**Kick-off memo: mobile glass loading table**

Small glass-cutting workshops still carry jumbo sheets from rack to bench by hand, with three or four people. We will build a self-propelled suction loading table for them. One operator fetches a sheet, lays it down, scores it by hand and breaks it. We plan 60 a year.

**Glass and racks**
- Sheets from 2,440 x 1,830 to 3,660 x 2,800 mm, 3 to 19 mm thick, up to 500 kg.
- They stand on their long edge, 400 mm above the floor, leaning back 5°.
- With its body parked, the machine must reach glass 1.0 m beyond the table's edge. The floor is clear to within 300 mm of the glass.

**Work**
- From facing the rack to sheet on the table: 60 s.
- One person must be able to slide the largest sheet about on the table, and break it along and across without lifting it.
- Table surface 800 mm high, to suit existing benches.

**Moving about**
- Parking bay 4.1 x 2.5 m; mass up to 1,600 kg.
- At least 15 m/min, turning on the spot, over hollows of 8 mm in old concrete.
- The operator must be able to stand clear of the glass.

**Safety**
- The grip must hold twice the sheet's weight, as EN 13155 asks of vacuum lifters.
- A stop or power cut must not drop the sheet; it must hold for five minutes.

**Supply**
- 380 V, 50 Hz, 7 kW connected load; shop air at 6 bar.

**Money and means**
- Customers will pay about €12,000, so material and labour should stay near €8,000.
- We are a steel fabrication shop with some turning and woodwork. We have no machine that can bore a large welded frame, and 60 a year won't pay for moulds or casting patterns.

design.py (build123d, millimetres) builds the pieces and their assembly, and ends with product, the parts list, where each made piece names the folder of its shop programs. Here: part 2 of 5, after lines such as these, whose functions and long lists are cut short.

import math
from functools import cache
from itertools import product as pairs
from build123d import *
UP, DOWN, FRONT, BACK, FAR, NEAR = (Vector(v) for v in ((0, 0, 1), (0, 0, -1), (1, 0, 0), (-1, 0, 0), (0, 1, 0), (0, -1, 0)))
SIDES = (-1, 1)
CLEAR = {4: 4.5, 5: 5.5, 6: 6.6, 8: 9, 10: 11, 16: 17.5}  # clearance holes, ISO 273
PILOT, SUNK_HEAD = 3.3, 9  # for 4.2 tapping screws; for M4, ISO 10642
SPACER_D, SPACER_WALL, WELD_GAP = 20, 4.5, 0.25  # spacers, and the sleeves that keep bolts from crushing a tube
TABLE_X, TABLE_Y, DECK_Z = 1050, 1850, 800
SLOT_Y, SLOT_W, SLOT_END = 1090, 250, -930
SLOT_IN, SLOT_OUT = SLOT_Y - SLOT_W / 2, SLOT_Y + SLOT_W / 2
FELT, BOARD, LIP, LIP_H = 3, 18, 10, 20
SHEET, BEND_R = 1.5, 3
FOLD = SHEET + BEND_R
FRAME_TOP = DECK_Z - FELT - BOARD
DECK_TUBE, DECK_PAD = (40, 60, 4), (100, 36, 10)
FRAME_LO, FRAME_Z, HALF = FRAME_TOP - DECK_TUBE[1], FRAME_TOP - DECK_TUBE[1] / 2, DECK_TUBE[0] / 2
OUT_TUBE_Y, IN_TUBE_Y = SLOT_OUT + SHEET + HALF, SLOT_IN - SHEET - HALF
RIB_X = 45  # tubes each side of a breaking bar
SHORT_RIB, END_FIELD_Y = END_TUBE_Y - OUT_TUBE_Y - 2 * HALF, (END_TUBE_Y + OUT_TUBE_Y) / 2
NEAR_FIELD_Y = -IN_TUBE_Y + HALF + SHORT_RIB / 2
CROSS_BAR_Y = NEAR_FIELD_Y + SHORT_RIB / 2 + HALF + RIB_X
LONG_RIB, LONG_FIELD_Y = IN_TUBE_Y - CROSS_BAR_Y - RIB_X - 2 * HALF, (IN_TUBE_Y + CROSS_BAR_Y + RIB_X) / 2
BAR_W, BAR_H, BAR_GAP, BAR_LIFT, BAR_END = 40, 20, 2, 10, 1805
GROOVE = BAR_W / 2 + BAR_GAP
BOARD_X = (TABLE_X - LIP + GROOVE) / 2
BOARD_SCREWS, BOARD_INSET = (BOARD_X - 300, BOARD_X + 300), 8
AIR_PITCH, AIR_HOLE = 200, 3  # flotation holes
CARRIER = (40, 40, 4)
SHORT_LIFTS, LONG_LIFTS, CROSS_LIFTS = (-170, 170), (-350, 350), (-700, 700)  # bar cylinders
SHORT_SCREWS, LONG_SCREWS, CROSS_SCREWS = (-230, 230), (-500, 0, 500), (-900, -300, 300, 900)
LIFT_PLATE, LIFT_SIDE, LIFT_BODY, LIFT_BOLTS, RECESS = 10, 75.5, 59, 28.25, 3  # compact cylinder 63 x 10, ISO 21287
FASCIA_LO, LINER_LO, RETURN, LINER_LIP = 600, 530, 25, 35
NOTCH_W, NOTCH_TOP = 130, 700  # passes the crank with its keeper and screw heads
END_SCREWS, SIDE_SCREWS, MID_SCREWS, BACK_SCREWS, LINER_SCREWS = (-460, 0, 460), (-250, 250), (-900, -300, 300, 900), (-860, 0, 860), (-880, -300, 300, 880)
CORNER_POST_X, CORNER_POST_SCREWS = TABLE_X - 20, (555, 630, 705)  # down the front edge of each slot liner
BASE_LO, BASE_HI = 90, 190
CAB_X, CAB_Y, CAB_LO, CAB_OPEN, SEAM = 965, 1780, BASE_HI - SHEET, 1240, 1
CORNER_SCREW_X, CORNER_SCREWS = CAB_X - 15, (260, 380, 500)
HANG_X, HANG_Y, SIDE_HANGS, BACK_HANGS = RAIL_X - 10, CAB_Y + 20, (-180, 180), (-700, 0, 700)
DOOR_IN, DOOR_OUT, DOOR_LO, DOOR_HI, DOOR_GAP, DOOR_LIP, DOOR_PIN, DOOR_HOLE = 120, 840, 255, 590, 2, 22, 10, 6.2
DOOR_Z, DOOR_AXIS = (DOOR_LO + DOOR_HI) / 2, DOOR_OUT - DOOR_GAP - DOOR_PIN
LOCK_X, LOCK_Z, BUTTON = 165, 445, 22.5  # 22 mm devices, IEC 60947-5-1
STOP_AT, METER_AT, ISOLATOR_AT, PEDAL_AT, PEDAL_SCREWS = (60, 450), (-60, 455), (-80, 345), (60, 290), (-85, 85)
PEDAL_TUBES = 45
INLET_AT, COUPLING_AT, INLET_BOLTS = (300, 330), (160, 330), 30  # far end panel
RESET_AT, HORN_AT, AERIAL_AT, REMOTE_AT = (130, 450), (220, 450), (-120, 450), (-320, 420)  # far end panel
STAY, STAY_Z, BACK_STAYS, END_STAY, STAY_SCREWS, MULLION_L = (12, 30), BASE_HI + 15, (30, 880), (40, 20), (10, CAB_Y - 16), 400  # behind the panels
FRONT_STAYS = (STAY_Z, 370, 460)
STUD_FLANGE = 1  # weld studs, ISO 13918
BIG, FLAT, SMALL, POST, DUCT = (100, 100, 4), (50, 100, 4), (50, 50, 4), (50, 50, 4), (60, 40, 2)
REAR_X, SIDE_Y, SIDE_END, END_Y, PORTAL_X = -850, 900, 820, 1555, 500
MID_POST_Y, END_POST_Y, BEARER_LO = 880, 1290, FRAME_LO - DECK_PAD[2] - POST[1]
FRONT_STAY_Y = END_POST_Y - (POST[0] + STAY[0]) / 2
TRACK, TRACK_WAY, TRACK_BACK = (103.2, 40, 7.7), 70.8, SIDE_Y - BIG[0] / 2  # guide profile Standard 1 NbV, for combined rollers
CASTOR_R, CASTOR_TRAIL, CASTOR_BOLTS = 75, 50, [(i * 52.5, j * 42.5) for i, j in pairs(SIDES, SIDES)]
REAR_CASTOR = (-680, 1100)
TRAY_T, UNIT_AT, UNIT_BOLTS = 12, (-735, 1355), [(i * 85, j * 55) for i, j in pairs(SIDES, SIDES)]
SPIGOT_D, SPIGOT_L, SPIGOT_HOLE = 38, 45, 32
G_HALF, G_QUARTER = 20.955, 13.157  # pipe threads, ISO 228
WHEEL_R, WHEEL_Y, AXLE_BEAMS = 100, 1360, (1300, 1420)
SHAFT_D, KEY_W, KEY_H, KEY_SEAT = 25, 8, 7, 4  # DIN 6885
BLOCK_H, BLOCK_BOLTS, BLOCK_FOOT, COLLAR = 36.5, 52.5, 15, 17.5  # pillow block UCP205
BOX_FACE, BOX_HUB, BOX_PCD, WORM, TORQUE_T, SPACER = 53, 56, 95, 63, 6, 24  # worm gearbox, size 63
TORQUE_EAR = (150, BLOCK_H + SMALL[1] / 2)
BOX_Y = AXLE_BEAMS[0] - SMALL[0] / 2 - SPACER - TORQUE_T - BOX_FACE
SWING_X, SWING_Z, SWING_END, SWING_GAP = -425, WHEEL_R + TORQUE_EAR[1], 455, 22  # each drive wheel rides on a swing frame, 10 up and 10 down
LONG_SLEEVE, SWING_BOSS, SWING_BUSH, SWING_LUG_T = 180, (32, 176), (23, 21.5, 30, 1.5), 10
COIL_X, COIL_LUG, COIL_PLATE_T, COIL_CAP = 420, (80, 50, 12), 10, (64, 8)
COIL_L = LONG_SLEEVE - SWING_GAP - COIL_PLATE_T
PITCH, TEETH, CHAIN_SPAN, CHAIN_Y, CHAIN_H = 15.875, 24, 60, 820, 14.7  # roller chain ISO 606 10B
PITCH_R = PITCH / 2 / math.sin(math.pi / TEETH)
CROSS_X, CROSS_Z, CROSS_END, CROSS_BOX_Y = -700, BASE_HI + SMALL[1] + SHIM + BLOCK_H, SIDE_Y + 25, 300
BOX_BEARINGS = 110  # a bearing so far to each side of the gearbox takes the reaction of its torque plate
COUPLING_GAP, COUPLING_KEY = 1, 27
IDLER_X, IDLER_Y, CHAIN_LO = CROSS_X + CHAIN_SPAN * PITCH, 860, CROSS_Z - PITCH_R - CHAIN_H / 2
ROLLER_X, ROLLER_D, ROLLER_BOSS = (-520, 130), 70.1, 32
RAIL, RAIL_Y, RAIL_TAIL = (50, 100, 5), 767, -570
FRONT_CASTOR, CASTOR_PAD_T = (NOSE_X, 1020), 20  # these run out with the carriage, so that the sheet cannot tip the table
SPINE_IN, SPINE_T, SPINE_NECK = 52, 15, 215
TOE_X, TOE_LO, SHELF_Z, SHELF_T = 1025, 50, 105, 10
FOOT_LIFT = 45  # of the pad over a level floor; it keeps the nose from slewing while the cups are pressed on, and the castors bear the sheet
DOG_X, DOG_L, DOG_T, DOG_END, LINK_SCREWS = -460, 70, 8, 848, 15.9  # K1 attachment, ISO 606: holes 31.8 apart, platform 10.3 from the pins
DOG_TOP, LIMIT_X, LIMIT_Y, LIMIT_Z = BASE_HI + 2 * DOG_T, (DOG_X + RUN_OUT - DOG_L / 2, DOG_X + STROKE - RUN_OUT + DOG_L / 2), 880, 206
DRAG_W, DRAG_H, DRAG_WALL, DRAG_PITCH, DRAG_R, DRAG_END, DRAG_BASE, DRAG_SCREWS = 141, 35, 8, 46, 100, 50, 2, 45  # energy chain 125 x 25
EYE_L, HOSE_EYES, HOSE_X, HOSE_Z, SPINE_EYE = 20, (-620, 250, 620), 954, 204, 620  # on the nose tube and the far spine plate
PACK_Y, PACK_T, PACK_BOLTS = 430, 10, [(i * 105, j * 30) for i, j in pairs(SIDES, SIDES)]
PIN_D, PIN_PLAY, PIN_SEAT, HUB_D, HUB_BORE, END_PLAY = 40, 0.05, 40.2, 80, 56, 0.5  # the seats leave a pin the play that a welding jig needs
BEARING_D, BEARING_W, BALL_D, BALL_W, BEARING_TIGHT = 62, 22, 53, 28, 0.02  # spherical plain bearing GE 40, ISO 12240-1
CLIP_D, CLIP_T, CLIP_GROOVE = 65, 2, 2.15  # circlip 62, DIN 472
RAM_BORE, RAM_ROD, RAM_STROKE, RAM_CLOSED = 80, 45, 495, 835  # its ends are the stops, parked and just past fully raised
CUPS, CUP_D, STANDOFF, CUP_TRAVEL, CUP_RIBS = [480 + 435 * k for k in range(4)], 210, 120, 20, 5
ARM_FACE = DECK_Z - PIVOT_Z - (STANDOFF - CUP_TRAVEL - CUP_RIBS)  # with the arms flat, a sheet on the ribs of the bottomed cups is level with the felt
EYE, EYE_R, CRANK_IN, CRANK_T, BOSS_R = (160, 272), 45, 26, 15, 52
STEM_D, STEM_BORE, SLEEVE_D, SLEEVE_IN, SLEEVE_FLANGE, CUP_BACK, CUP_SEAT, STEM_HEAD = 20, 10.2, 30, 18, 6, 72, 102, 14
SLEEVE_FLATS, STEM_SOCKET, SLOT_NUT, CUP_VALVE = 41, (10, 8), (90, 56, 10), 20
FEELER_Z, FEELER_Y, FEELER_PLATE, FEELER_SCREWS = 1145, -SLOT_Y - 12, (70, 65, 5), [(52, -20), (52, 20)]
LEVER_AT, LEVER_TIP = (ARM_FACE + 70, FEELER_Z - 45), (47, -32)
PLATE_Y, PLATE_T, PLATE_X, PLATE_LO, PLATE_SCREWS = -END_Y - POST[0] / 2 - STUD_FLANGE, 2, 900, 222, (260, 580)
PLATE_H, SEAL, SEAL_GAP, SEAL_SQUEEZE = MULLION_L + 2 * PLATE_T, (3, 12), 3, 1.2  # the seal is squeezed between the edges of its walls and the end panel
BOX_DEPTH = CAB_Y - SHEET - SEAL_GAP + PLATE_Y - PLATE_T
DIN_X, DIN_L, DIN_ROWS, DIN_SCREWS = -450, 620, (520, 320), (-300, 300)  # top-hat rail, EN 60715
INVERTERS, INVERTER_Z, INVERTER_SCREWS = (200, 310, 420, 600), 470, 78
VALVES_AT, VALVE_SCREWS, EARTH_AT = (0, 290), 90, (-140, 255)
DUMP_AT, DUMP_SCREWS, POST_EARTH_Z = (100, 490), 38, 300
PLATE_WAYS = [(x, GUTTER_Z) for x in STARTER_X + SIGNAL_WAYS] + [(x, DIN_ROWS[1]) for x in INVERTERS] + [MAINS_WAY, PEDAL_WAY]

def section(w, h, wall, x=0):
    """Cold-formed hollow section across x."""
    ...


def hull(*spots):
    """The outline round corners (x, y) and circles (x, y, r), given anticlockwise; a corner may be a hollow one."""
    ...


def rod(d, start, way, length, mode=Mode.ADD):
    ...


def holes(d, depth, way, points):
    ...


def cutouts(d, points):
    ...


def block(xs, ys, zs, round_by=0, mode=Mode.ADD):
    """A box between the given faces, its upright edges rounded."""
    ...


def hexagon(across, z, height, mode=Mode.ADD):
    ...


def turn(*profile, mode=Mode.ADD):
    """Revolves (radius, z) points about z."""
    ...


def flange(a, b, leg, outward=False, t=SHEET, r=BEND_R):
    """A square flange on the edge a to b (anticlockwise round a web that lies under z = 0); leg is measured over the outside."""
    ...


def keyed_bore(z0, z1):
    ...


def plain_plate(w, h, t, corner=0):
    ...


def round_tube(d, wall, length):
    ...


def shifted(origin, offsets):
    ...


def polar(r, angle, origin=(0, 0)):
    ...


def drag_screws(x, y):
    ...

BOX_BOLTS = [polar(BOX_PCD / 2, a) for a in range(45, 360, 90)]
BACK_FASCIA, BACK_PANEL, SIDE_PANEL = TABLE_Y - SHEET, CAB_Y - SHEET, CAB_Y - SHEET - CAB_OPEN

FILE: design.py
def make_lift_plate():
    with BuildPart() as p:
        with BuildSketch():
            RectangleRounded(2 * RIB_X + 20, 90, 4)
            cutouts(24, [(0, 0)])
            cutouts(6, [(s * LIFT_BOLTS, s * LIFT_BOLTS) for s in SIDES])
        extrude(amount=-LIFT_PLATE)
    return p.part


# ---------------------------------------------------------------- breaking bars, felt and lipping

def carrier(length, lifts, screws):
    with BuildPart() as p:
        extrude(section(*CARRIER), amount=length / 2, both=True)
        holes(CLEAR[10], CARRIER[2], UP, [(x, 0, -CARRIER[1] / 2) for x in lifts])
        holes(18, CARRIER[2], DOWN, [(x, 0, CARRIER[1] / 2) for x in lifts])
        holes(4, CARRIER[2], DOWN, [(x, 0, CARRIER[1] / 2) for x in screws])
    return p.part


def make_short_carrier():
    return carrier(SHORT_RIB - 12, SHORT_LIFTS, SHORT_SCREWS)


def make_long_carrier():
    return carrier(LONG_RIB - 15, LONG_LIFTS, LONG_SCREWS)


def make_cross_carrier():
    return carrier(2000, CROSS_LIFTS, CROSS_SCREWS)


def countersunk(z, points):
    """For M4 screws, ISO 10642."""
    with Locations(*[(x, y, z) for x, y in points]):
        CounterSinkHole(CLEAR[4] / 2, SUNK_HEAD / 2, counter_sink_angle=90)


def breaking_bar(x0, x1, screws):
    with BuildPart() as p:
        block((x0, x1), (-BAR_W / 2, BAR_W / 2), (-BAR_H / 2, BAR_H / 2))
        countersunk(BAR_H / 2, [(x, 0) for x in screws])
    return p.part


def make_end_bar():
    return breaking_bar(SLOT_OUT + LIP + BAR_GAP - END_FIELD_Y, BAR_END - END_FIELD_Y, SHORT_SCREWS)


def make_near_bar():
    return breaking_bar(LIP + BAR_GAP - SLOT_IN - NEAR_FIELD_Y, CROSS_BAR_Y - GROOVE - NEAR_FIELD_Y, SHORT_SCREWS)


def make_long_bar():
    return breaking_bar(CROSS_BAR_Y + GROOVE - LONG_FIELD_Y, SLOT_IN - LIP - BAR_GAP - LONG_FIELD_Y, LONG_SCREWS)


def make_cross_bar():
    return breaking_bar(LIP + BAR_GAP - TABLE_X, TABLE_X - LIP - BAR_GAP, CROSS_SCREWS)


def air_holes(d, centres, rows):
    with Locations(*centres):
        with GridLocations(AIR_PITCH, AIR_PITCH, 5, rows):
            Circle(d / 2, mode=Mode.SUBTRACT)


def board_screws(sides, rib):
    return [(s * x, j * (rib / 2 + HALF - BOARD_INSET)) for s, x, j in pairs(sides, BOARD_SCREWS, SIDES)]


def end_field(hole):
    """An end deck, about the middle of its frame, with the groove for its bar."""
    with BuildSketch() as s:
        Rectangle(2 * (TABLE_X - LIP), TABLE_Y - SLOT_OUT - 2 * LIP)
        with Locations((0, BAR_END + BAR_GAP - END_FIELD_Y - SHORT_RIB)):
            RectangleRounded(2 * GROOVE, 2 * SHORT_RIB, 6, mode=Mode.SUBTRACT)
        air_holes(hole, [(s * BOARD_X, 0) for s in SIDES], 3)
    return s.sketch


def middle_field(hole, y0, y1, middle, rows):
    with BuildSketch() as s:
        with Locations((BOARD_X, (y0 + y1) / 2 - middle)):
            Rectangle(TABLE_X - LIP - GROOVE, y1 - y0)
        air_holes(hole, [(BOARD_X, 0)], rows)
    return s.sketch


NEAR_FIELD, LONG_FIELD = (LIP - SLOT_IN, CROSS_BAR_Y - GROOVE, NEAR_FIELD_Y, 3), (CROSS_BAR_Y + GROOVE, SLOT_IN - LIP, LONG_FIELD_Y, 6)
LONG_BOARD_SCREWS = board_screws((1,), LONG_RIB) + [(x, 0) for x in BOARD_SCREWS]  # the joist holds the middle down against the fan
BRIDGE_W, BRIDGE_L = TABLE_X + SLOT_END - 2 * LIP, SLOT_W + 2 * LIP


def deck_board(field, screws):
    with BuildPart() as p:
        extrude(field, amount=BOARD)
        countersunk(BOARD, screws)
    return p.part


def make_end_board():
    return deck_board(end_field(AIR_HOLE), board_screws(SIDES, SHORT_RIB))


def make_near_board():
    return deck_board(middle_field(AIR_HOLE, *NEAR_FIELD), board_screws((1,), SHORT_RIB))


def make_long_board():
    return deck_board(middle_field(AIR_HOLE, *LONG_FIELD), LONG_BOARD_SCREWS)


def make_bridge_board():
    return plain_plate(BRIDGE_W, BRIDGE_L, BOARD)


def felt(field):
    with BuildPart() as p:
        extrude(field, amount=FELT / 2, both=True)
    return p.part


def make_end_felt():
    with BuildSketch() as field:
        add(end_field(AIR_HOLE + 1))
        with Locations((LIP - TABLE_X + BRIDGE_W / 2, SLOT_Y - END_FIELD_Y)):
            Rectangle(BRIDGE_W, BRIDGE_L)
    return felt(field.sketch)


def make_near_felt():
    return felt(middle_field(AIR_HOLE + 1, *NEAR_FIELD))


def make_long_felt():
    return felt(middle_field(AIR_HOLE + 1, *LONG_FIELD))


def lipping(length):
    with BuildPart() as p:
        Box(length, LIP, LIP_H)
    return p.part


def make_end_lipping():
    return lipping(2 * TABLE_X)


def make_back_lipping():
    return lipping(2 * (TABLE_Y - LIP))


def make_side_lipping():
    return lipping(TABLE_Y - SLOT_OUT - 2 * LIP)


def make_middle_lipping():
    return lipping(2 * (SLOT_IN - LIP))


def make_slot_lipping():
    return lipping(TABLE_X - SLOT_END)


def make_bridge_lipping():
    return lipping(BRIDGE_L)


# ---------------------------------------------------------------- fascia and cabinet; x along the panel, y height over the floor, the outside at z = 0

def fascia(length, screws, corner=0, notch=0):
    """corner: the return flange stops so far short of each end, to pass its neighbour's."""
    edge, x = FASCIA_LO + FOLD, length / 2
    with BuildPart() as p:
        with BuildSketch():
            with Locations((0, edge)):
                Rectangle(length, FRAME_TOP - edge, align=(Align.CENTER, Align.MIN))
                if notch:
                    RectangleRounded(notch, 2 * (NOTCH_TOP - edge), 8, mode=Mode.SUBTRACT)
            if corner:
                with Locations((-x, edge), (x, edge)):
                    Rectangle(2 * corner, 2 * SHEET, mode=Mode.SUBTRACT)
            cutouts(CLEAR[4], [(s, FRAME_Z) for s in screws])
        extrude(amount=-SHEET)
        for a, b in [(corner - x, -notch / 2), (notch / 2, x - corner)] if notch else [(corner - x, x - corner)]:
            flange((a, edge), (b, edge), RETURN)
    return p.part


def make_end_fascia():
    return fascia(TABLE_X, END_SCREWS)


def make_side_fascia():
    return fascia(SHORT_RIB + 4 * HALF, SIDE_SCREWS, RETURN)


def make_middle_fascia():
    return fascia(2 * (IN_TUBE_Y + HALF), MID_SCREWS, RETURN, NOTCH_W)


def make_back_fascia():
    return fascia(BACK_FASCIA, BACK_SCREWS, RETURN)


def liner_screws(hand):
    return [(x, FRAME_Z) for x in LINER_SCREWS] + [(hand * CORNER_POST_X, z) for z in CORNER_POST_SCREWS]


def slot_liner(hand):
    x0, x1 = sorted((hand * (SLOT_END - SHEET), hand * TABLE_X))
    edge = LINER_LO + FOLD
    with BuildPart() as p:
        block((x0, x1), (edge, FRAME_TOP), (-SHEET, 0))
        holes(CLEAR[4], SHEET, DOWN, liner_screws(hand))
        flange((x0, edge), (x1, edge), LINER_LIP, outward=True)
    return p.part


def make_right_liner():
    return slot_liner(1)


def make_left_liner():
    return slot_liner(-1)


def make_slot_end():
    with BuildPart() as p:
        block((-SLOT_W / 2, SLOT_W / 2), (LINER_LO + FOLD + 1, FRAME_TOP), (-SHEET, 0))
        holes(CLEAR[4], SHEET, DOWN, [(s * 80, FRAME_Z) for s in SIDES])
    return p.part


def cabinet_side(length, hand, hangs, slotted, stays):
    """Hangs from the deck rail by its top flange. The end panel screws to the upright flange on the side of hand; stays are measured from the other edge."""
    x, low, high, top = length / 2 - FOLD, CAB_LO + FOLD + 1, BEARER_LO - FOLD - 1, FRAME_LO - FOLD
    with BuildPart() as p:
        block((-x, x), (low, high), (-SHEET, 0))
        block((SHEET - x, x - SHEET), (high, top), (-SHEET, 0))
        flange((x, low), (x, high), RETURN)
        flange((-x, high), (-x, low), RETURN)
        flange((x - SHEET, top), (SHEET - x, top), HANG_X - CAB_X + 15, outward=True)
        holes(PILOT, SHEET, FRONT * -hand, [(hand * length / 2, z, CORNER_SCREW_X - CAB_X) for z in CORNER_SCREWS])
        holes(CLEAR[4], SHEET, DOWN, [(hand * (s - length / 2), z) for s, z in stays])
        with BuildSketch(Plane.XZ.offset(-FRAME_LO)):
            with Locations(*[(h, HANG_X - CAB_X) for h in hangs]):
                SlotOverall(slotted, CLEAR[4])
        extrude(amount=SHEET, mode=Mode.SUBTRACT)
    return p.part


def make_near_side_panel():
    return cabinet_side(SIDE_PANEL, -1, SIDE_HANGS, 56, pairs([FRONT_STAY_Y - CAB_OPEN], FRONT_STAYS))


def make_far_side_panel():
    return cabinet_side(SIDE_PANEL, 1, SIDE_HANGS, 56, pairs([FRONT_STAY_Y - CAB_OPEN], FRONT_STAYS))


def make_near_back_panel():
    return cabinet_side(BACK_PANEL, 1, BACK_HANGS, 12, pairs(BACK_STAYS, [STAY_Z]))


def make_far_back_panel():
    return cabinet_side(BACK_PANEL, -1, BACK_HANGS, 12, pairs(BACK_STAYS, [STAY_Z]))


def cabinet_end(openings, *sides):
    """A whole end, or the half on one side."""
    low, top, (x0, x1) = CAB_LO + FOLD, BEARER_LO - FOLD, sorted([s * CAB_X for s in sides] + [sides[0] * SEAM / 2] * (2 - len(sides)))
    with BuildPart() as p:
        block((x0, x1), (low, top), (-SHEET, 0))
        flange((x0, low), (x1, low), RETURN)
        flange((x1, top), (x0, top), HANG_Y - CAB_Y + 12, outward=True)
        holes(CLEAR[4], SHEET, DOWN, [(s * CORNER_SCREW_X, z) for s, z in pairs(sides, CORNER_SCREWS)])
        holes(CLEAR[4], SHEET, NEAR, [(s * PORTAL_X, BEARER_LO, HANG_Y - CAB_Y) for s in sides])
        holes(CLEAR[4], SHEET, FAR, [(s * STAY_SCREWS[0], CAB_LO, STAY_SCREWS[1] - CAB_Y) for s in sides])
        extrude(openings, amount=-SHEET, mode=Mode.SUBTRACT)
    return p.part


def doorway(side):
    with BuildSketch() as s:
        with Locations((side * (DOOR_IN + DOOR_OUT) / 2, DOOR_Z)):
            RectangleRounded(DOOR_OUT - DOOR_IN, DOOR_HI - DOOR_LO, 1)
    return s.sketch


def make_left_panel():
    with BuildSketch() as openings:
        add(doorway(-1))
        with Locations(ISOLATOR_AT):
            Circle(BUTTON / 2)
        with Locations(METER_AT):
            Rectangle(68, 45)  # panel meter cut-out, IEC 61554
    return cabinet_end(openings.sketch, -1)


def make_right_panel():
    with BuildSketch() as openings:
        add(doorway(1))
        with Locations(STOP_AT):
            Circle(BUTTON / 2)
        with Locations(*shifted(PEDAL_AT, [(0, z) for z in PEDAL_SCREWS])):
            Circle(PILOT / 2)
        with Locations(*shifted(PEDAL_AT, [(0, PEDAL_TUBES)])):
            Circle(16)  # air tubes
    return cabinet_end(openings.sketch, 1)


def make_vent_panel():
    with BuildSketch() as openings:
        with Locations((650, 400)):
            with GridLocations(130, 20, 2, 10):
                SlotOverall(110, 8)
        with Locations(STOP_AT, RESET_AT, HORN_AT, AERIAL_AT, COUPLING_AT):
            Circle(BUTTON / 2)
        with Locations(INLET_AT):
            Circle(28)
            with GridLocations(2 * INLET_BOLTS, 2 * INLET_BOLTS, 2, 2):
                Circle(PILOT / 2)
    return cabinet_end(openings.sketch, *SIDES)


def door(hand):
    """Drawn about its pivot, and reaching toward -x; the left door hangs upside down."""
    x0, x1, y = DOOR_IN + DOOR_GAP - DOOR_AXIS, DOOR_PIN, (DOOR_HI - DOOR_LO) / 2 - DOOR_GAP
    with BuildPart() as p:
        block((x0, x1), (FOLD - y, y - FOLD), (-SHEET, 0))
        flange((x0, FOLD - y), (x1, FOLD - y), DOOR_LIP)
        flange((x1, y - FOLD), (x0, y - FOLD), DOOR_LIP)
        holes(DOOR_HOLE, 2 * y, FAR, [(0, -y, -DOOR_PIN)])
        holes(BUTTON, SHEET, DOWN, [(LOCK_X - DOOR_AXIS, hand * (LOCK_Z - DOOR_Z))])
    return p.part


def make_right_door():
    return door(1)


def make_left_door():
    return door(-1)


def make_door_lug():
    with BuildPart() as p:
        with BuildSketch():
            add(hull((-20, SHEET - DOOR_PIN), (20, SHEET - DOOR_PIN), (0, 0, 8.4)))
            cutouts(6, [(0, 0)])
        extrude(amount=4, both=True)
    return p.part


def make_door_stop():
    return plain_plate(30, 40, 5)


def make_control_plate():
    """The back of the control box"""
    with BuildPart() as p:
        block((-PLATE_X, PLATE_X), (PLATE_LO, PLATE_LO + PLATE_H), (-PLATE_T, 0))
        holes(CLEAR[6], PLATE_T, DOWN, [(s * PORTAL_X, z) for s, z in pairs(SIDES, PLATE_SCREWS)])
        holes(PILOT, PLATE_T, DOWN, [(DIN_X + x, z) for x, z in pairs(DIN_SCREWS, DIN_ROWS)])
        holes(PILOT, PLATE_T, DOWN, [(x, INVERTER_Z + s * INVERTER_SCREWS) for x, s in pairs(INVERTERS, SIDES)])
        holes(PILOT, PLATE_T, DOWN, shifted(VALVES_AT, [(s * VALVE_SCREWS, 0) for s in SIDES]) + shifted(DUMP_AT, [(s * DUMP_SCREWS, 0) for s in SIDES]))
        holes(CLEAR[6], PLATE_T, DOWN, [EARTH_AT])
        holes(40, PLATE_T, DOWN, PLATE_WAYS)
    return p.part


def make_box_wall():
    """The floor and one side of the control box, or its roof and the other side"""
    edge = PLATE_X - 2 * PLATE_T
    with BuildPart() as p:
        block((-PLATE_X, edge), (-BOX_DEPTH / 2, BOX_DEPTH / 2), (-PLATE_T, 0))
        flange((edge, -BOX_DEPTH / 2), (edge, BOX_DEPTH / 2), PLATE_H - PLATE_T, outward=True, t=PLATE_T, r=PLATE_T)
    return p.part


# ---------------------------------------------------------------- standard parts

HEADS = {4: (7, 3), 5: (8.5, 4), 6: (10, 5), 8: (13, 6), 10: (16, 8)}  # ISO 4762: head and key
HEX_HEADS = {8: 5.3, 16: 10}  # ISO 4017: height of the head
NUTS = {6: (10, 5.2), 8: (13, 6.8), 10: (16, 8.4), 16: (24, 14.8), 24: (36, 21.5)}  # ISO 4032: flats and height


def cap_screw(d, length):
    with BuildPart() as p:
        turn((0, -length), (d / 2 - 0.6, -length), (d / 2, 0.6 - length), (d / 2, 0), (HEADS[d][0] / 2, 0), (HEADS[d][0] / 2, 0.9 * d), (HEADS[d][0] / 2 - 0.1 * d, d), (0, d))
        hexagon(HEADS[d][1], 0.45 * d, d, Mode.SUBTRACT)
    return p.part


def hex_bolt(d, length):
    with BuildPart() as p:
        rod(d, (0, 0, 0), DOWN, length)
        hexagon(NUTS[d][0], 0, HEX_HEADS[d])
    return p.part


def sunk_screw(length):
    with BuildPart() as p:
        turn((0, -length), (1.6, -length), (2, 0.4 - length), (2, -2.48), (4.48, 0), (0, 0))
        hexagon(2.5, -1.76, 1.76, Mode.SUBTRACT)
    return p.part


def button_screw(d, length):
    with BuildPart() as p:
        turn((0, -length), (0.38 * d, -length), (d / 2, 0.12 * d - length), (d / 2, 0), (0.95 * d, 0), (0.95 * d, 0.08 * d), (0.86 * d, 0.22 * d), (0.38 * d, 0.55 * d), (0, 0.55 * d))
        hexagon(0.6 * d, 0.22 * d, d, Mode.SUBTRACT)
    return p.part


def tapping_screw(length):
    with BuildPart() as p:
        turn((0, -length), (0.4, -length), (2.1, 3.4 - length), (2.1, 0), (4, 0), (4, 2), (2.6, 3.5), (0, 3.5))
        block((-2, 2), (-0.5, 0.5), (1.6, 3.5), mode=Mode.SUBTRACT)
        block((-0.5, 0.5), (-2, 2), (1.6, 3.5), mode=Mode.SUBTRACT)
    return p.part


def set_screw(d, length):
    with BuildPart() as p:
        turn((0, -length), (d / 2 - 0.6, -length), (d / 2, 0.6 - length), (d / 2, 0), (0, 0))
        hexagon(d / 2, -0.39 * length, length, Mode.SUBTRACT)
    return p.part


def nut(d, across, height):
    with BuildPart() as p:
        hexagon(across, 0, height)
        holes(d, height, UP, [(0, 0)])
    return p.part


def nylon_nut(d):
    """ISO 7040."""
    across, height = NUTS[d]
    with BuildPart() as p:
        add(nut(d, across, height))
        turn((d / 2, height), (0.47 * across, height), (0.4 * across, height + 0.3 * d), (d / 2, height + 0.3 * d))
    return p.part


def make_weld_stud():
    with BuildPart() as p:
        turn((0, -STUD_FLANGE), (3.75, -STUD_FLANGE), (3.75, 0), (3, 0), (3, 10.4), (2.4, 11), (0, 11))
    return p.part


def make_circlip():
    with BuildPart() as p:
        add(round_tube(CLIP_D, 5, CLIP_T))
        block((0, CLIP_D), (-7, 7), (0, CLIP_T), mode=Mode.SUBTRACT)
    return p.part


def make_box_seal():
    """Stuck round the walls, with a bead over their edges; z = 0 is the end panel"""
    x, y = PLATE_X, PLATE_H / 2
    with BuildPart() as p:
        block((-x - SEAL[0], x + SEAL[0]), (-y - SEAL[0], y + SEAL[0]), (-SEAL[1], -SEAL_GAP / 2), SEAL[0])
        block((-x, x), (-y, y), (-SEAL_GAP, SEAL_SQUEEZE))
        block((-x, x), (-y, y), (-SEAL[1], -SEAL_GAP), mode=Mode.SUBTRACT)
        block((PLATE_T - x, x - PLATE_T), (PLATE_T - y, y - PLATE_T), (-SEAL_GAP, SEAL_SQUEEZE), mode=Mode.SUBTRACT)
    return p.part


def make_eye_liner():
    w, h, wall = DECK_TUBE
    with BuildPart() as p:
        with BuildSketch(Plane.YZ):
            RectangleRounded(w - 2 * wall, h - 2 * wall, wall / 2)
            RectangleRounded(w - 2 * wall - 3, h - 2 * wall - 3, 1, mode=Mode.SUBTRACT)
        extrude(amount=EYE_L / 2 + 2, both=True)
    return p.part


def make_hose_cuff():
    with BuildPart() as p:
        add(round_tube(SPIGOT_D + 8, 4, 30))
        block((SPIGOT_D / 2 + 3, SPIGOT_D / 2 + 12), (-10, 10), (6, 18), 2)
    return p.part


def parallel_key(length):
    with BuildPart() as p:
        with BuildSketch():
            SlotOverall(length, KEY_W)
        extrude(amount=KEY_H)
    return p.part


def grommet(d, wall, bore):
    with BuildPart() as p:
        turn((bore / 2, -wall - 2), (d / 2 + 2, -wall - 2), (d / 2 + 2, -wall), (d / 2, -wall), (d / 2, 0), (d / 2 + 5, 0), (d / 2 + 4, 3), (bore / 2, 3))
    return p.part


# ---------------------------------------------------------------- bought running gear and drives

def make_castor_plate():
    with BuildPart() as p:
        block((-70, 70), (-57.5, 57.5), (-8, 0), 10)
        holes(CLEAR[10], 8, DOWN, CASTOR_BOLTS)
        turn((0, -8), (45, -8), (45, -19), (10, -19), (10, -31.1), (16, -31.1), (16, -36), (0, -36))
    return p.part


def make_castor_fork():
    drop = CASTOR_R - BASE_HI
    with BuildPart() as p:
        with BuildSketch(Plane.XZ):
            add(hull((-30, -31), (CASTOR_TRAIL, drop, 18), (48, -31), (40, -19), (-30, -19)))
        extrude(amount=34, both=True)
        block((-60, 100), (-28, 28), (-200, -31), mode=Mode.SUBTRACT)
        rod(90, (0, 0, -31), UP, 12)
        holes(20.1, 12, UP, [(0, 0, -31)])
        rod(20, (CASTOR_TRAIL, -34, drop), FAR, 68)
    return p.part


def make_castor_wheel():
    r = CASTOR_R
    with BuildPart() as p:
        turn((10.03, -27.8), (22, -27.8), (24, -10), (r - 20, -10), (r - 17, -25), (r - 4, -25), (r, -21), (r, 21), (r - 4, 25), (r - 17, 25), (r - 20, 10), (24, 10), (22, 27.8), (10.03, 27.8))
    return p.part


def make_drive_wheel():
    r = WHEEL_R
    with BuildPart() as p:
        turn((0, -35), (22.5, -35), (22.5, -8), (r - 24, -8), (r - 20, -25), (r - 4, -25), (r, -21), (r, 21), (r - 4, 25), (r - 20, 25), (r - 24, 8), (22.5, 8), (22.5, 38), (0, 38))
        keyed_bore(-35, 38)
        holes(8, 22.5, NEAR, [(0, 0, 31.5)])
    return p.part


def make_pillow_block():
    """Axis z, foot toward -y."""
    with BuildPart() as p:
        rod(70, (0, 0, -13), UP, 26)
        block((-30, 30), (-BLOCK_H, 0), (-13, 13))
        with BuildSketch(Plane.XZ.offset(BLOCK_H)):
            SlotOverall(140, 38)
            cutouts(CLEAR[10], [(s * BLOCK_BOLTS, 0) for s in SIDES])
        extrude(amount=-BLOCK_FOOT)
        turn((0, -13), (18.55, -13), (18.55, -7.55), (22.05, -7.55), (22.05, 7.55), (18.55, 7.55), (18.55, 13), (0, 13), mode=Mode.SUBTRACT)
    return p.part


def make_bearing_insert():
    bore = SHAFT_D / 2 + 0.02
    with BuildPart() as p:
        turn((bore, -14), (18.5, -14), (18.5, -7.5), (22, -7.5), (22, 7.5), (18.5, 7.5), (18.5, 22), (bore, 22))
        holes(6, 19, FAR, [(0, 0, COLLAR)])
    return p.part


def make_swing_bush():
    """0.08 tight in its boss."""
    (d, length, rim, t), bore = SWING_BUSH, SPACER_D / 2 + 0.1
    with BuildPart() as p:
        turn((bore, t - length), (d / 2 - 0.5, t - length), (d / 2 + 0.04, 1 + t - length), (d / 2 + 0.04, 0), (rim / 2, 0), (rim / 2, t), (bore, t))
    return p.part


def make_pivot_bearing():
    with BuildPart() as p:
        Cylinder(BEARING_D / 2, BEARING_W)
        chamfer(p.edges().filter_by(GeomType.CIRCLE), 0.6)
        Sphere(BALL_D / 2 + 0.05, mode=Mode.SUBTRACT)
    return p.part


def make_pivot_ball():
    with BuildPart() as p:
        Sphere(BALL_D / 2)
        Cylinder(BALL_D, BALL_W, mode=Mode.INTERSECT)
        Cylinder(PIN_D / 2, BALL_W, mode=Mode.SUBTRACT)
    return p.part


def energy_chain(links):
    """An end bracket at x = 0, and so many links beyond it."""
    y, inside = DRAG_W / 2, DRAG_W / 2 - DRAG_WALL
    with BuildPart() as p:
        block((0, DRAG_END + links * DRAG_PITCH), (-y, y), (0, DRAG_H))
        block((0, DRAG_END), (-inside, inside), (DRAG_BASE, DRAG_H), mode=Mode.SUBTRACT)
        for x in range(DRAG_END, DRAG_END + links * DRAG_PITCH, DRAG_PITCH):
            block((x, x + DRAG_PITCH), (-inside, inside), (5, DRAG_H - 5), mode=Mode.SUBTRACT)
            block((x, x + DRAG_PITCH - 16), (-inside, inside), (0, DRAG_H), mode=Mode.SUBTRACT)
        holes(CLEAR[4], DRAG_BASE, UP, drag_screws(0, 0))
    return p.part


def motor(d, start, way, length, fins=12):
    """A finned induction motor with its fan cowl."""
    frame = Plane(start, z_dir=way)
    with BuildSketch(frame.offset(20)) as s:
        Circle(d / 2 - 10)
        with PolarLocations(d / 2 - 8, fins):
            Rectangle(16, 6)
    rod(d - 30, start, way, 20)
    extrude(s.sketch, amount=0.6 * length - 20)
    rod(d, frame.origin + frame.z_dir * 0.6 * length, way, 0.4 * length)


def make_gearmotor():
    """Hollow shaft on z, the worm at +y, the motor toward +x."""
    with BuildPart() as p:
        block((-72, 72), (-72, 102), (-46, 46), 14)
        rod(110, (0, 0, -BOX_FACE), UP, 2 * BOX_FACE)
        rod(80, (72, WORM, 0), FRONT, 13)
        rod(120, (85, WORM, 0), FRONT, 10)
        motor(158, (95, WORM, 0), FRONT, 300)
        block((135, 225), (WORM + 60, WORM + 120), (-45, 45), 6)
        turn((0, -BOX_FACE), (20.05, -BOX_FACE), (20.05, -25.05), (35.05, -25.05), (35.05, 25.05), (20.05, 25.05), (20.05, BOX_FACE), (0, BOX_FACE), mode=Mode.SUBTRACT)
        holes(8, 14, DOWN, [(x, y, BOX_FACE) for x, y in BOX_BOLTS])
    return p.part


def make_hollow_shaft():
    with BuildPart() as p:
        rod(40, (0, 0, -BOX_HUB), UP, 2 * BOX_HUB)
        rod(70, (0, 0, -25), UP, 50)
        keyed_bore(-BOX_HUB, BOX_HUB)
    return p.part


def sprocket_teeth():
    with BuildSketch() as s:
        Circle(PITCH_R + 4)
        with PolarLocations(PITCH_R, TEETH):
            Circle(5.2, mode=Mode.SUBTRACT)
            Polygon((-2.2, -4.7), (5, -7.2), (5, 7.2), (-2.2, 4.7), align=None, mode=Mode.SUBTRACT)
    return s.sketch


def make_sprocket():
    with BuildPart() as p:
        extrude(sprocket_teeth(), amount=4.55, both=True)
        rod(45, (0, 0, -8), UP, 42)
        keyed_bore(-8, 34)
        holes(8, 22.5, NEAR, [(0, 0, 22)])
    return p.part


def make_coupling():
    with BuildPart() as p:
        rod(45, (0, 0, -50), UP, 100)
        keyed_bore(-50, 50)
        holes(8, 22.5, NEAR, [(0, 0, s * COUPLING_KEY) for s in SIDES])
    return p.part


def make_idler():
    with BuildPart() as p:
        extrude(sprocket_teeth(), amount=4.55, both=True)
        rod(48, (0, 0, -6), UP, 12)
        turn((0, -6), (12.25, -6), (12.25, -3.05), (15.05, -3.05), (15.05, 3.05), (12.25, 3.05), (12.25, 6), (0, 6), mode=Mode.SUBTRACT)
    return p.part


def make_idler_ring():
    with BuildPart() as p:
        turn((8.1, -9), (12.2, -9), (12.2, -3), (15, -3), (15, 3), (12.2, 3), (12.2, 9), (8.1, 9))
    return p.part


def make_chain():
    span = CHAIN_SPAN * PITCH
    rollers = [(k * PITCH, s * PITCH_R) for k, s in pairs(range(1, CHAIN_SPAN), SIDES)]
    rollers += [polar(PITCH_R, start + k * 360 / TEETH, (x, 0)) for x, start in ((0, 90), (span, -90)) for k in range(TEETH // 2 + 1)]
    with BuildPart() as p:
        with BuildSketch(Plane.XY.offset(4.85), Plane.XY.offset(-8.3)):
            with Locations((span / 2, 0)):
                SlotCenterToCenter(span, 2 * PITCH_R + CHAIN_H)
                SlotCenterToCenter(span, 2 * PITCH_R - CHAIN_H, mode=Mode.SUBTRACT)
        extrude(amount=3.45)
        with Locations(*rollers):
            Cylinder(5.08, 9.7)
    return p.part


LINK_T = CHAIN_LO - DOG_TOP


def make_chain_link():
    with BuildPart() as p:
        block((-14, 14), (-24, 24), (0, LINK_T), 3)
        block((-14, 14), (-10.4, 10.4), (LINK_T, LINK_T + CHAIN_H))
        block((-14, 14), (-8.35, 8.35), (LINK_T, LINK_T + CHAIN_H), mode=Mode.SUBTRACT)
        holes(CLEAR[5], LINK_T, UP, [(0, s * LINK_SCREWS) for s in SIDES])
    return p.part


ROLLER_W, ROLLER_TIP = 29, TRACK_BACK - TRACK[2] - RAIL_Y - RAIL[0] / 2 - END_PLAY
ROLLER_FROM = ROLLER_TIP - ROLLER_W - 3


def make_roller_stud():
    """z = 0 bears on the rail; the side roller in its head runs on the track's web, and is set to it by a screw, 4 each way"""
    end = -RAIL[0] - 26
    with BuildPart() as p:
        turn((0, end), (12, end), (12, 0), (22, 0), (22, ROLLER_FROM), (16, ROLLER_FROM), (16, ROLLER_FROM + ROLLER_W - 4), (22, ROLLER_FROM + ROLLER_W - 4), (22, ROLLER_TIP), (0, ROLLER_TIP))
    return p.part


def make_roller():
    r, z0, z1 = ROLLER_D / 2, ROLLER_FROM + 0.05, ROLLER_FROM + ROLLER_W
    with BuildPart() as p:
        turn((16.03, z0), (r - 1, z0), (r, z0 + 1), (r, z1 - 1), (r - 1, z1), (22.5, z1), (22.5, z1 - 4.05), (16.03, z1 - 4.05))
    return p.part

def make_ram_barrel():
    """Along z from its anchor pin, which lies along y; the counterbalance valve is on top."""
    with BuildPart() as p:
        rod(70, (0, END_PLAY - SPINE_IN, 0), FAR, 2 * (SPINE_IN - END_PLAY))
        turn((0, 20), (30, 20), (47.5, 42), (47.5, 620), (50, 620), (50, 700), (0, 700))
        block((-92, -40), (-28, 28), (75, 150), 4)
        rod(14, (-62, 0, 150), UP, 460)
        block((-74, -40), (-12, 12), (595, 619), 3)
        rod(RAM_BORE, (0, 0, 70), UP, RAM_STROKE + 50, Mode.SUBTRACT)
        holes(RAM_ROD + 0.1, 90, DOWN, [(0, 0, 700)])
        holes(PIN_D, 2 * SPINE_IN, FAR, [(0, -SPINE_IN, 0)])
    return p.part


def make_ram_rod():
    """Back along -z from its eye."""
    with BuildPart() as p:
        rod(84, (0, END_PLAY - CRANK_IN, 0), FAR, 2 * (CRANK_IN - END_PLAY))
        rod(RAM_ROD, (0, 0, -25), DOWN, RAM_CLOSED - 145)
        rod(RAM_BORE - 0.1, (0, 0, 70 - RAM_CLOSED), UP, 50)
        holes(PIN_D, 2 * CRANK_IN, FAR, [(0, -CRANK_IN, 0)])
    return p.part


def make_power_pack():
    """Motor toward -y, tank toward +y, pump and valves between."""
    with BuildPart() as p:
        block((-120, 120), (-45, 45), (0, 6), 6)
        block((-65, 65), (-45, 45), (6, 170), 4)
        block((-25, 25), (-30, 30), (170, 225), 4)
        motor(176, (0, -45, 105), NEAR, 290)
        rod(180, (0, 45, 112), FAR, 300)
        rod(40, (0, 280, 190), UP, 35)
        block((-45, 45), (-200, -110), (180, 235), 6)
        holes(CLEAR[8], 6, UP, PACK_BOLTS)
    return p.part


def compact_cylinder(bore, stroke, side, length, bolts):
    """ISO 21287 pattern; the rod leaves the face z = 0 upward."""
    with BuildPart() as p:
        block((-side / 2, side / 2), (-side / 2, side / 2), (-length, 0), 5)
        rod(bore, (0, 0, -12), DOWN, stroke + 20, Mode.SUBTRACT)
        holes(20.1, 12, DOWN, [(0, 0)])
        holes(CLEAR[6], length, DOWN, [(s * bolts, s * bolts) for s in SIDES])
        holes(8, 14, DOWN, [(s * bolts, s * bolts) for s in SIDES])
        holes(11, RECESS, UP, [(s * bolts, s * bolts, -length) for s in SIDES])
        for z in (-8, 8 - length):
            rod(12, (side / 2 - 1, 0, z), FRONT, 16)
    return p.part


def piston(bore, stroke, reach):
    with BuildPart() as p:
        rod(bore - 0.1, (0, 0, -12 - stroke), DOWN, 20)
        rod(20, (0, 0, reach), DOWN, reach + 12 + stroke)
        holes(10, 18, DOWN, [(0, 0, reach)])
    return p.part


LIFT_REACH, FOOT_REACH = DECK_Z - BAR_H - CARRIER[1] - FRAME_LO + LIFT_PLATE, 8


def make_floor_pad():
    height = SHELF_Z - FOOT_REACH - FOOT_LIFT
    with BuildPart() as p:
        turn((0, -15), (5, -15), (5, 0), (9.5, 0), (9.5, height - 14), (28, height - 8), (28, height), (0, height))
    return p.part


def unit_foot():
    block((-100, 100), (-125, 125), (0, 6), 10)
    holes(CLEAR[8], 6, UP, UNIT_BOLTS)


def make_vacuum_pump():
    with BuildPart() as p:
        unit_foot()
        block((-60, 60), (-95, 95), (6, 60), 8)
        block((-70, 70), (-20, 150), (60, 220), 14)
        block((-150, -60), (70, 160), (70, 235), 14)
        motor(146, (0, -20, 140), NEAR, 160)
        rod(76, (0, 90, 220), UP, 70)  # inlet filter
        rod(20, (-30, 90, 255), BACK, 35)
        block((-35, 35), (-120, -50), (200, 250), 5)
    return p.part


def make_blower():
    with BuildPart() as p:
        unit_foot()
        block((-68, 68), (-150, 100), (6, 90), 10)
        rod(290, (0, 70, 170), FAR, 95)
        motor(146, (0, 70, 180), NEAR, 220)
        rod(SPIGOT_D, (40, -150, 50), NEAR, 35)
        rod(56, (-38, -150, 50), NEAR, 20)  # inlet silencer
        rod(36, (60, -110, 50), FRONT, 45)  # relief valve
        block((-40, 40), (-60, 20), (240, 295), 5)
    return p.part


def make_check_valve():
    with BuildPart() as p:
        rod(G_HALF, (0, 0, 0), DOWN, 10)
        hexagon(30, 0, 14)
        rod(28, (0, 0, 14), UP, 26)
        rod(18, (0, 0, 40), UP, 16)
        holes(12, 66, UP, [(0, 0, -10)])
    return p.part


VACUUM_PORTS = [(s * 11, z) for z, s in pairs((27, 51), SIDES)]


def make_vacuum_valves():
    with BuildPart() as p:
        rod(G_HALF, (0, 0, 0), DOWN, 10)
        hexagon(30, 0, 14)
        block((-55, 55), (-22, 22), (14, 64), 3)
        for s in SIDES:
            block((s * 12, s * 46), (22, 70), (22, 56), 3)
        for y, z in VACUUM_PORTS:
            rod(16, (-55, y, z), BACK, 16)
        rod(12, (0, 0, 64), UP, 10)  # blow-off air
        holes(12, 40, UP, [(0, 0, -10)])
    return p.part


def make_cup():
    r, lip = CUP_D / 2, STANDOFF
    with BuildPart() as p:
        turn((8.05, CUP_BACK), (24, CUP_BACK), (28, CUP_BACK + 6), (r - 16, CUP_BACK + 9), (r - 8, CUP_BACK + 12), (r - 7, lip - 17), (r - 2, lip - 15), (r - 2, lip - 9), (r - 4, lip - 8), (r, lip - 2), (r, lip),
             (r - 4, lip), (r - 14, lip - 9), (80, lip - 9), (79, lip - CUP_RIBS), (75, lip - CUP_RIBS), (74, lip - 10), (50, lip - 10), (49, lip - CUP_RIBS), (45, lip - CUP_RIBS), (44, lip - 11), (24, lip - 11), (21, CUP_SEAT), (8.05, CUP_SEAT))
    return p.part


def make_cup_valve():
    with BuildPart() as p:
        rod(G_QUARTER, (0, 0, 0), DOWN, 9)
        hexagon(17, 0, CUP_VALVE)
        holes(6, CUP_VALVE + 9, UP, [(0, 0, -9)])
        holes(G_QUARTER, 11, DOWN, [(0, 0, CUP_VALVE)])
    return p.part


def hose_fitting(through):
    with BuildPart() as p:
        rod(G_QUARTER, (0, 0, 0), DOWN, 9)
        hexagon(17, 0, 6)
        rod(18, (0, 0, 6), UP, 17)
        rod(16, (-20, 0, 14.5), FRONT, 40 if through else 20)
        holes(8, 27, UP, [(0, 0, -9)])
        holes(6, 40 if through else 20, FRONT, [(-20, 0, 14.5)])
    return p.part


# ---------------------------------------------------------------- bought controls

def make_sensor():
    with BuildPart() as p:
        rod(18, (0, 0, 0), UP, 50)
        rod(14, (0, 0, 50), UP, 10)
    return p.part


LEVER_ON_PLATE = (LEVER_AT[0] - ARM_FACE, FEELER_Z - LEVER_AT[1])


def make_feeler_switch():
    x, y = LEVER_ON_PLATE
    with BuildPart() as p:
        block((42, 76), (-32, 32), (0, 25), 3)
        block((46, 80), (32, 56), (1, 24), 3)
        rod(14, (64, -32, 12), NEAR, 14)
        rod(6, (x, y, 24), UP, 7.1)
        rod(10, (x, y, 31.1), UP, 2)
        holes(CLEAR[5], 25, UP, [(x, -y) for x, y in FEELER_SCREWS])
    return p.part


def make_feeler_lever():
    tip = (LEVER_TIP[0], -LEVER_TIP[1])
    with BuildPart() as p:
        with BuildSketch():
            add(hull((0, 0, 7), (*tip, 5)))
            cutouts(6.1, [(0, 0)])
        extrude(amount=7)
        rod(18, (*tip, 7), UP, 8)
    return p.part


def make_stop_button():
    with BuildPart() as p:
        turn((0, 0), (14.5, 0), (14.5, 8), (10, 8), (10, 16), (20, 16), (20, 24), (14, 29), (0, 31))
        rod(22, (0, 0, 0), DOWN, 14)
    return p.part


def panel_head(d, height):
    """A round device with a 22 mm neck"""
    with BuildPart() as p:
        turn((0, 0), (d / 2, 0), (d / 2, 0.6 * height), (0.4 * d, height), (0, height))
        rod(22, (0, 0, 0), DOWN, 14)
    return p.part


def make_transmitter():
    with BuildPart() as p:
        block((-34, 34), (-95, 95), (0, 36), 12)
        rod(28, (0, 68, 36), UP, 14)  # stop
        for x, y in pairs((-15, 15), range(-78, 40, 22)):
            rod(15, (x, y, 36), UP, 3)
    return p.part


def make_isolator():
    with BuildPart() as p:
        block((-22, 22), (-22, 22), (0, 6), 3)
        rod(26, (0, 0, 6), UP, 8)
        block((-5, 5), (-17, 17), (14, 28), 3)
        rod(22, (0, 0, 0), DOWN, 14)
    return p.part


def make_air_coupling():
    with BuildPart() as p:
        hexagon(27, 0, 8)
        turn((0, 8), (7, 8), (7, 20), (4.5, 22), (6, 26), (6, 32), (0, 32))
        rod(22, (0, 0, 0), DOWN, 14)
    return p.part


def contact_block(w, h, depth):
    """Screws onto the neck of its device from behind the panel."""
    with BuildPart() as p:
        rod(30, (0, 0, 0), DOWN, 8)
        block((-w / 2, w / 2), (-h / 2, h / 2), (-depth, -8), 2)
        holes(22, 14, DOWN, [(0, 0)])
    return p.part


def make_meter():
    with BuildPart() as p:
        block((-36, 36), (-24, 24), (0, 6), 2)
        block((-26, 26), (-8, 10), (5, 6), mode=Mode.SUBTRACT)
        block((-33.8, 33.8), (-22.3, 22.3), (-45, 0))
        for s in SIDES:
            block((s * 33.8, s * 34.5), (-6, 6), (-8, -SHEET))
    return p.part


def make_pedal_valve():
    with BuildPart() as p:
        block((-48, 48), (-98, 98), (0, 6), 8)
        with BuildSketch(Plane.YZ):
            add(hull((-5, 6), (75, 6), (62, 60, 12), (20, 62, 10), (-5, 40)))
        extrude(amount=42, both=True)
        with BuildSketch(Plane.YZ):
            Polygon((-74, 40), (0, 26), (0, 36), (-74, 48), align=None)
        extrude(amount=36, both=True)
        rod(22, (0, 40, 70), UP, 8)
        holes(CLEAR[4], 6, UP, [(0, z) for z in PEDAL_SCREWS])
    return p.part


def make_power_inlet():
    with BuildPart() as p:
        block((-38, 38), (-38, 38), (0, 5), 6)
        rod(66, (0, 0, 5), UP, 50)
        rod(54, (0, 0, 0), DOWN, 30)
        holes(58, 45, DOWN, [(0, 0, 55)])
        for a in range(0, 360, 72):
            rod(6, (*polar(15, a), 10), UP, 35)
        holes(CLEAR[4], 5, UP, [(i * INLET_BOLTS, j * INLET_BOLTS) for i, j in pairs(SIDES, SIDES)])
    return p.part


def make_lock_body():
    with BuildPart() as p:
        turn((6.05, -14), (11, -14), (11, 0), (15, 0), (14, 4), (6.05, 4))
    return p.part


def make_lock_knob():
    with BuildPart() as p:
        turn((0, -14.1), (6, -14.1), (6, 4.05), (10, 4.05), (10, 9), (0, 9))
        block((-1, 1), (-4, 4), (-2, 9), mode=Mode.SUBTRACT)  # keyway
        block((-3, 3), (-3, 3), (-17, -14.1))
        holes(4, 10, UP, [(0, 0, -17)])
    return p.part


def make_lock_cam():
    with BuildPart() as p:
        with BuildSketch(Plane.XY.offset(-14.1)):
            add(hull((0, 0, 10), (-58, 0, 9)))
            Rectangle(6.05, 6.05, mode=Mode.SUBTRACT)
        extrude(amount=-3)
        rod(12, (-58, 0, -14.1), UP, 14.1 - SHEET)
    return p.part


def make_din_rail():
    with BuildPart() as p:
        with BuildSketch(Plane.YZ):
            Polygon((-13.5, 0), (13.5, 0), (13.5, 6.5), (17.5, 6.5), (17.5, 7.5), (12.5, 7.5), (12.5, 1), (-12.5, 1), (-12.5, 7.5), (-17.5, 7.5), (-17.5, 6.5), (-13.5, 6.5), align=None)
        extrude(amount=DIN_L / 2, both=True)
        holes(CLEAR[4], 1, UP, [(x, 0) for x in DIN_SCREWS])
    return p.part


def rail_device(w, h, depth, poles):
    """Clips on a 35 mm rail; a row of terminals runs along the top and the bottom."""
    with BuildPart() as p:
        block((-w / 2, w / 2), (-h / 2, h / 2), (3, 0.7 * depth))
        block((-w / 2, w / 2), (-h / 4, h / 4), (0.7 * depth, depth))
        block((-w / 2, w / 2), (-17.5, 17.5), (6.5, 7.5), mode=Mode.SUBTRACT)
        block((-w / 2, w / 2), (-16.9, 16.9), (3, 6.5), mode=Mode.SUBTRACT)
        holes(4, 4, DOWN, [((k + 0.5) * w / poles - w / 2, s * 3 * h / 8, 0.7 * depth) for k, s in pairs(range(poles), SIDES)])
    return p.part


def make_earth_lug():
    with BuildPart() as p:
        with BuildSketch():
            add(hull((0, 0, 6), (-16, 0, 3)))
            cutouts(6.4, [(0, 0)])
        extrude(amount=1)
        rod(5, (-10, 0, 3), BACK, 8)
    return p.part


def make_inverter():
    with BuildPart() as p:
        block((-42, 42), (-86, 86), (0, 4), 3)
        block((-42, 42), (-70, 70), (4, 125), 3)
        block((-28, 28), (5, 60), (125, 131), 3)
        for x in range(-32, 33, 16):
            block((x - 4, x + 4), (-70, 70), (8, 40), mode=Mode.SUBTRACT)
        holes(CLEAR[4], 4, UP, [(0, s * INVERTER_SCREWS) for s in SIDES])
    return p.part


def make_air_valves():
    with BuildPart() as p:
        block((-100, 100), (-30, 30), (0, 4), 3)
        block((-78, 20), (-28, 28), (4, 30))
        for x in (-62, -30, 2):
            block((x - 12, x + 12), (-26, 40), (30, 58), 2)
        block((30, 76), (-24, 24), (4, 54), 4)
        rod(34, (53, 24, 30), FAR, 30)
        rod(38, (53, 0, 54), UP, 14)
        holes(CLEAR[4], 4, UP, [(s * VALVE_SCREWS, 0) for s in SIDES])
    return p.part


def make_dump_valve():
    with BuildPart() as p:
        block((-46, 46), (-26, 26), (0, 4), 3)
        block((-26, 26), (-26, 26), (4, 56), 4)
        block((-16, 16), (26, 70), (14, 46), 3)
        rod(24, (0, 0, 56), UP, 26)  # silencer
        holes(CLEAR[4], 4, UP, [(s * DUMP_SCREWS, 0) for s in SIDES])
    return p.part


# ---------------------------------------------------------------- placing

def at(point, z=UP, x=None):
    return Plane(point, x_dir=x, z_dir=z).location


def facing(point, outward):
    """z outward, y up."""
    return at(point, outward, UP.cross(outward))


def upright(x, y, z):
    return facing((x, y, z), NEAR)


def lengthwise(x, y, z):
    return at((x, y, z), UP, FAR)


def both_ends(*places):
    """The far end's places, after the same turned round for the near end."""
    return [Rot(0, 0, turned) * place for turned in (180, 0) for place in places]


def on(frames, points, z=0, way=UP):
    """Places at points (x, y) of each frame."""
    return [frame * at((x, y, z), way) for frame in frames for x, y in points]


STEEL, STRONG, THIN, SHAFT, BRONZE, WOOD = "mild steel S235", "structural steel S355", "steel DC01", "steel C45", "phosphor bronze", "cherry"
RED, YELLOW, GREY, ZINC, BRASS, TIMBER = "#8f2318 paint", "#f7b900 paint", "#cfcfc8 paint", "zinc steel", "brass", "cherry"
BLUE, BLACK, CASE = "#3f6f9f paint", "black rubber", "light grey plastic"
pieces, bodies, placed = {}, {"chassis": []}, {}


def enter(name, entry, shape, body, places):
    """Books the copies of a piece; body is one name, or one for each copy."""
    pieces[name] = entry
    copies = [place * shape for place in places]
    for copy, owner in zip(copies, [body] * len(copies) if isinstance(body, str) else body, strict=True):
        placed.setdefault(name, []).append(copy)
        bodies.setdefault(owner, []).append(f"{name}-{len(placed[name])}")
    return copies


def made(make, material, finish, body, places, **more):
    folder = make.__name__.removeprefix("make_")
    return enter(folder.replace("_", " ").capitalize(), {"folder": folder, "material": material, "finish": finish, **more}, make(), body, places)


def bought(name, what, shape, body, places, **more):
    return enter(name, {"bought": what, **more}, shape, body, places)


def screws(name, d, length, body, places):
    return bought(name, f"ISO4762 M{d}x{length}", cap_screw(d, length), body, places)


def lock_nuts(name, bolts, grip, body="chassis"):
    return bought(name, "ISO7040 M10", nylon_nut(10), body, on(bolts, [(0, 0)], -grip, DOWN))


def buttons(name, body, places):
    return bought(name, "ISO7380 M4x8", button_screw(4, 8), body, places, finish=ZINC)


def tapping(name, length, places, body="chassis"):
    return bought(name, f"TAPPING 4.2x{length}", tapping_screw(length), body, places)


def thread(male, d, pitch, start, end):
    return {"male": male, "d": d, "pitch": pitch, "from": list(start), "to": list(end)}


def each(names, times):
    return [name for name in names for _ in range(times)]


def all_of(*names):
    """Every copy of the named pieces; a name with a number is that copy alone."""
    return [copy for name in names for copy in ([f"{name}-{k + 1}" for k in range(len(placed[name]))] if name in placed else [name])]


def solid(copy):
    name, _, number = copy.rpartition("-")
    return placed[name][int(number) - 1]


@cache
def extent(copy):
    return solid(copy).bounding_box(optimal=False)


def meet(a, b, gap):
    return all(lo < hi + gap for p, q in ((a, b), (b, a)) for lo, hi in zip(extent(p).min, extent(q).max)) and solid(a).distance_to(solid(b)) < gap


def joined(how, seams, gap=0.25):
    """A join wherever a copy of each piece meets a copy of those listed with it."""
    return [[a, b, how] for name, others in seams.items() for a, b in pairs(all_of(name), all_of(*others)) if meet(a, b, gap)]


def put(way, travel, *names):
    return [{"put": all_of(*names), "from": list(way), "travel": travel}]


def one_by_one(way, travel, *names):
    return [step for copy in all_of(*names) for step in put(way, travel, copy)]


def straight_in(travel, *names, sense=1):
    """Each copy comes in along its own z, as a screw does."""
    ways = {}
    for copy in all_of(*names):
        ways.setdefault(tuple(round(v * sense, 4) + 0 for v in solid(copy).location.z_axis.direction), []).append(copy)
    return [step for way, copies in ways.items() for step in put(way, travel, *copies)]


def steer(moves, *names):
    """Several straight moves, from the place outward."""
    return [{"put": all_of(*names), "path": [list(move) for move in moves]}]


def group(name, first, *steps):
    return [{"group": name, "steps": [{"put": all_of(*first) if isinstance(first, list) else all_of(first)}] + sum(steps, [])}]


def cable(d, finish, *legs):
    """A leg is a body and the corners of the way along it, rounded to 3.2 diameters; between legs the cable hangs free."""
    through = []
    for body, *corners in legs:
        corners = [Vector(c) for c in corners]
        ways = [(b - a).normalized() for a, b in zip(corners, corners[1:])]
        spots = [(corners[0], ways[0])]
        for corner, before, after in zip(corners[1:], ways, ways[1:]):
            short = 3.2 * d * math.tan(math.radians(before.get_angle(after)) / 2)
            spots += [(corner - before * short, before), (corner + after * short, after)] if short > 0.1 else [(corner, after)]
        through += [[body, [round(v, 1) for v in spot], [round(v, 3) for v in way]] for spot, way in spots + [(corners[-1], ways[-1])]]
    return {"d": d, "finish": finish, "through": through}


def within(frame, *points):
    return [(frame * Pos(point)).position for point in points]


def joint(name, kind, parent, place, axis, span=None, **more):
    return {"name": name, "type": kind, "on": parent, "moves": name, "at": list(place.position), "axis": list(axis), **({"range": list(span)} if span else {}), **more}


if __name__ == "__main__":
    ENDS = ("near", "far")
    AXLES, SWINGS = ([f"{e} {what}" for e in ENDS] for what in ("axle", "swing"))
    CASTORS = [f"{w} {e} castor" for w in ("front", "rear") for e in ENDS]
    ROLLERS = [f"{w} {e} roller" for w in ("rear", "front") for e in ENDS]
    IDLERS, DOORS = [f"{e} idler" for e in ENDS], ["left door", "right door"]
    LOCKS = [d + " lock" for d in DOORS]
    STEMS = [f"{e} cup {k + 1}" for e in ENDS for k in range(len(CUPS))]
    BARS = ["near end bar", "near middle bar", "far end bar", "long bar", "cross bar"]
    LIFTS, CASTOR_ON = each(BARS, 2), each(["carriage", "chassis"], 2)

    castors = [Pos(x, s * y, BASE_HI) for x, y in (FRONT_CASTOR, REAR_CASTOR) for s in SIDES]
    wheels = both_ends(facing((0, WHEEL_Y, WHEEL_R), FAR))
    cross_blocks = [(s * SIDE_Y, s) for s in SIDES] + [(CROSS_BOX_Y + s * BOX_BEARINGS, s) for s in SIDES]
    blocks = both_ends(at((0, AXLE_BEAMS[0], WHEEL_R), NEAR, BACK), at((0, AXLE_BEAMS[1], WHEEL_R), FAR, FRONT)) + [facing((CROSS_X, y, CROSS_Z), FAR * s) for y, s in cross_blocks]
    swings = [facing((SWING_X, s * WHEEL_Y, SWING_Z), NEAR * s) for s in SIDES]
    swing_bolts = on(swings, [(0, 0)], LONG_SLEEVE / 2 + SWING_LUG_T)
    coil_plates = [Pos(COIL_X, s * WHEEL_Y, SWING_Z + SMALL[1] / 2) for s in SIDES]
    coil_lugs, coils, coil_caps = (on(coil_plates, [(0, 0)], z) for z in (-SWING_GAP, COIL_PLATE_T, COIL_PLATE_T + COIL_L))
    gearboxes = both_ends(facing((0, BOX_Y, WHEEL_R), FAR)) + [at((CROSS_X, CROSS_BOX_Y, CROSS_Z), NEAR, UP)]
    torque_ear = [(-TORQUE_EAR[0], TORQUE_EAR[1])]
    block_bolts, torque_bolts = [b * at((s * BLOCK_BOLTS, BLOCK_FOOT - BLOCK_H, 0), FAR) for b, s in pairs(blocks, SIDES)], on(gearboxes, torque_ear, BOX_FACE, DOWN)
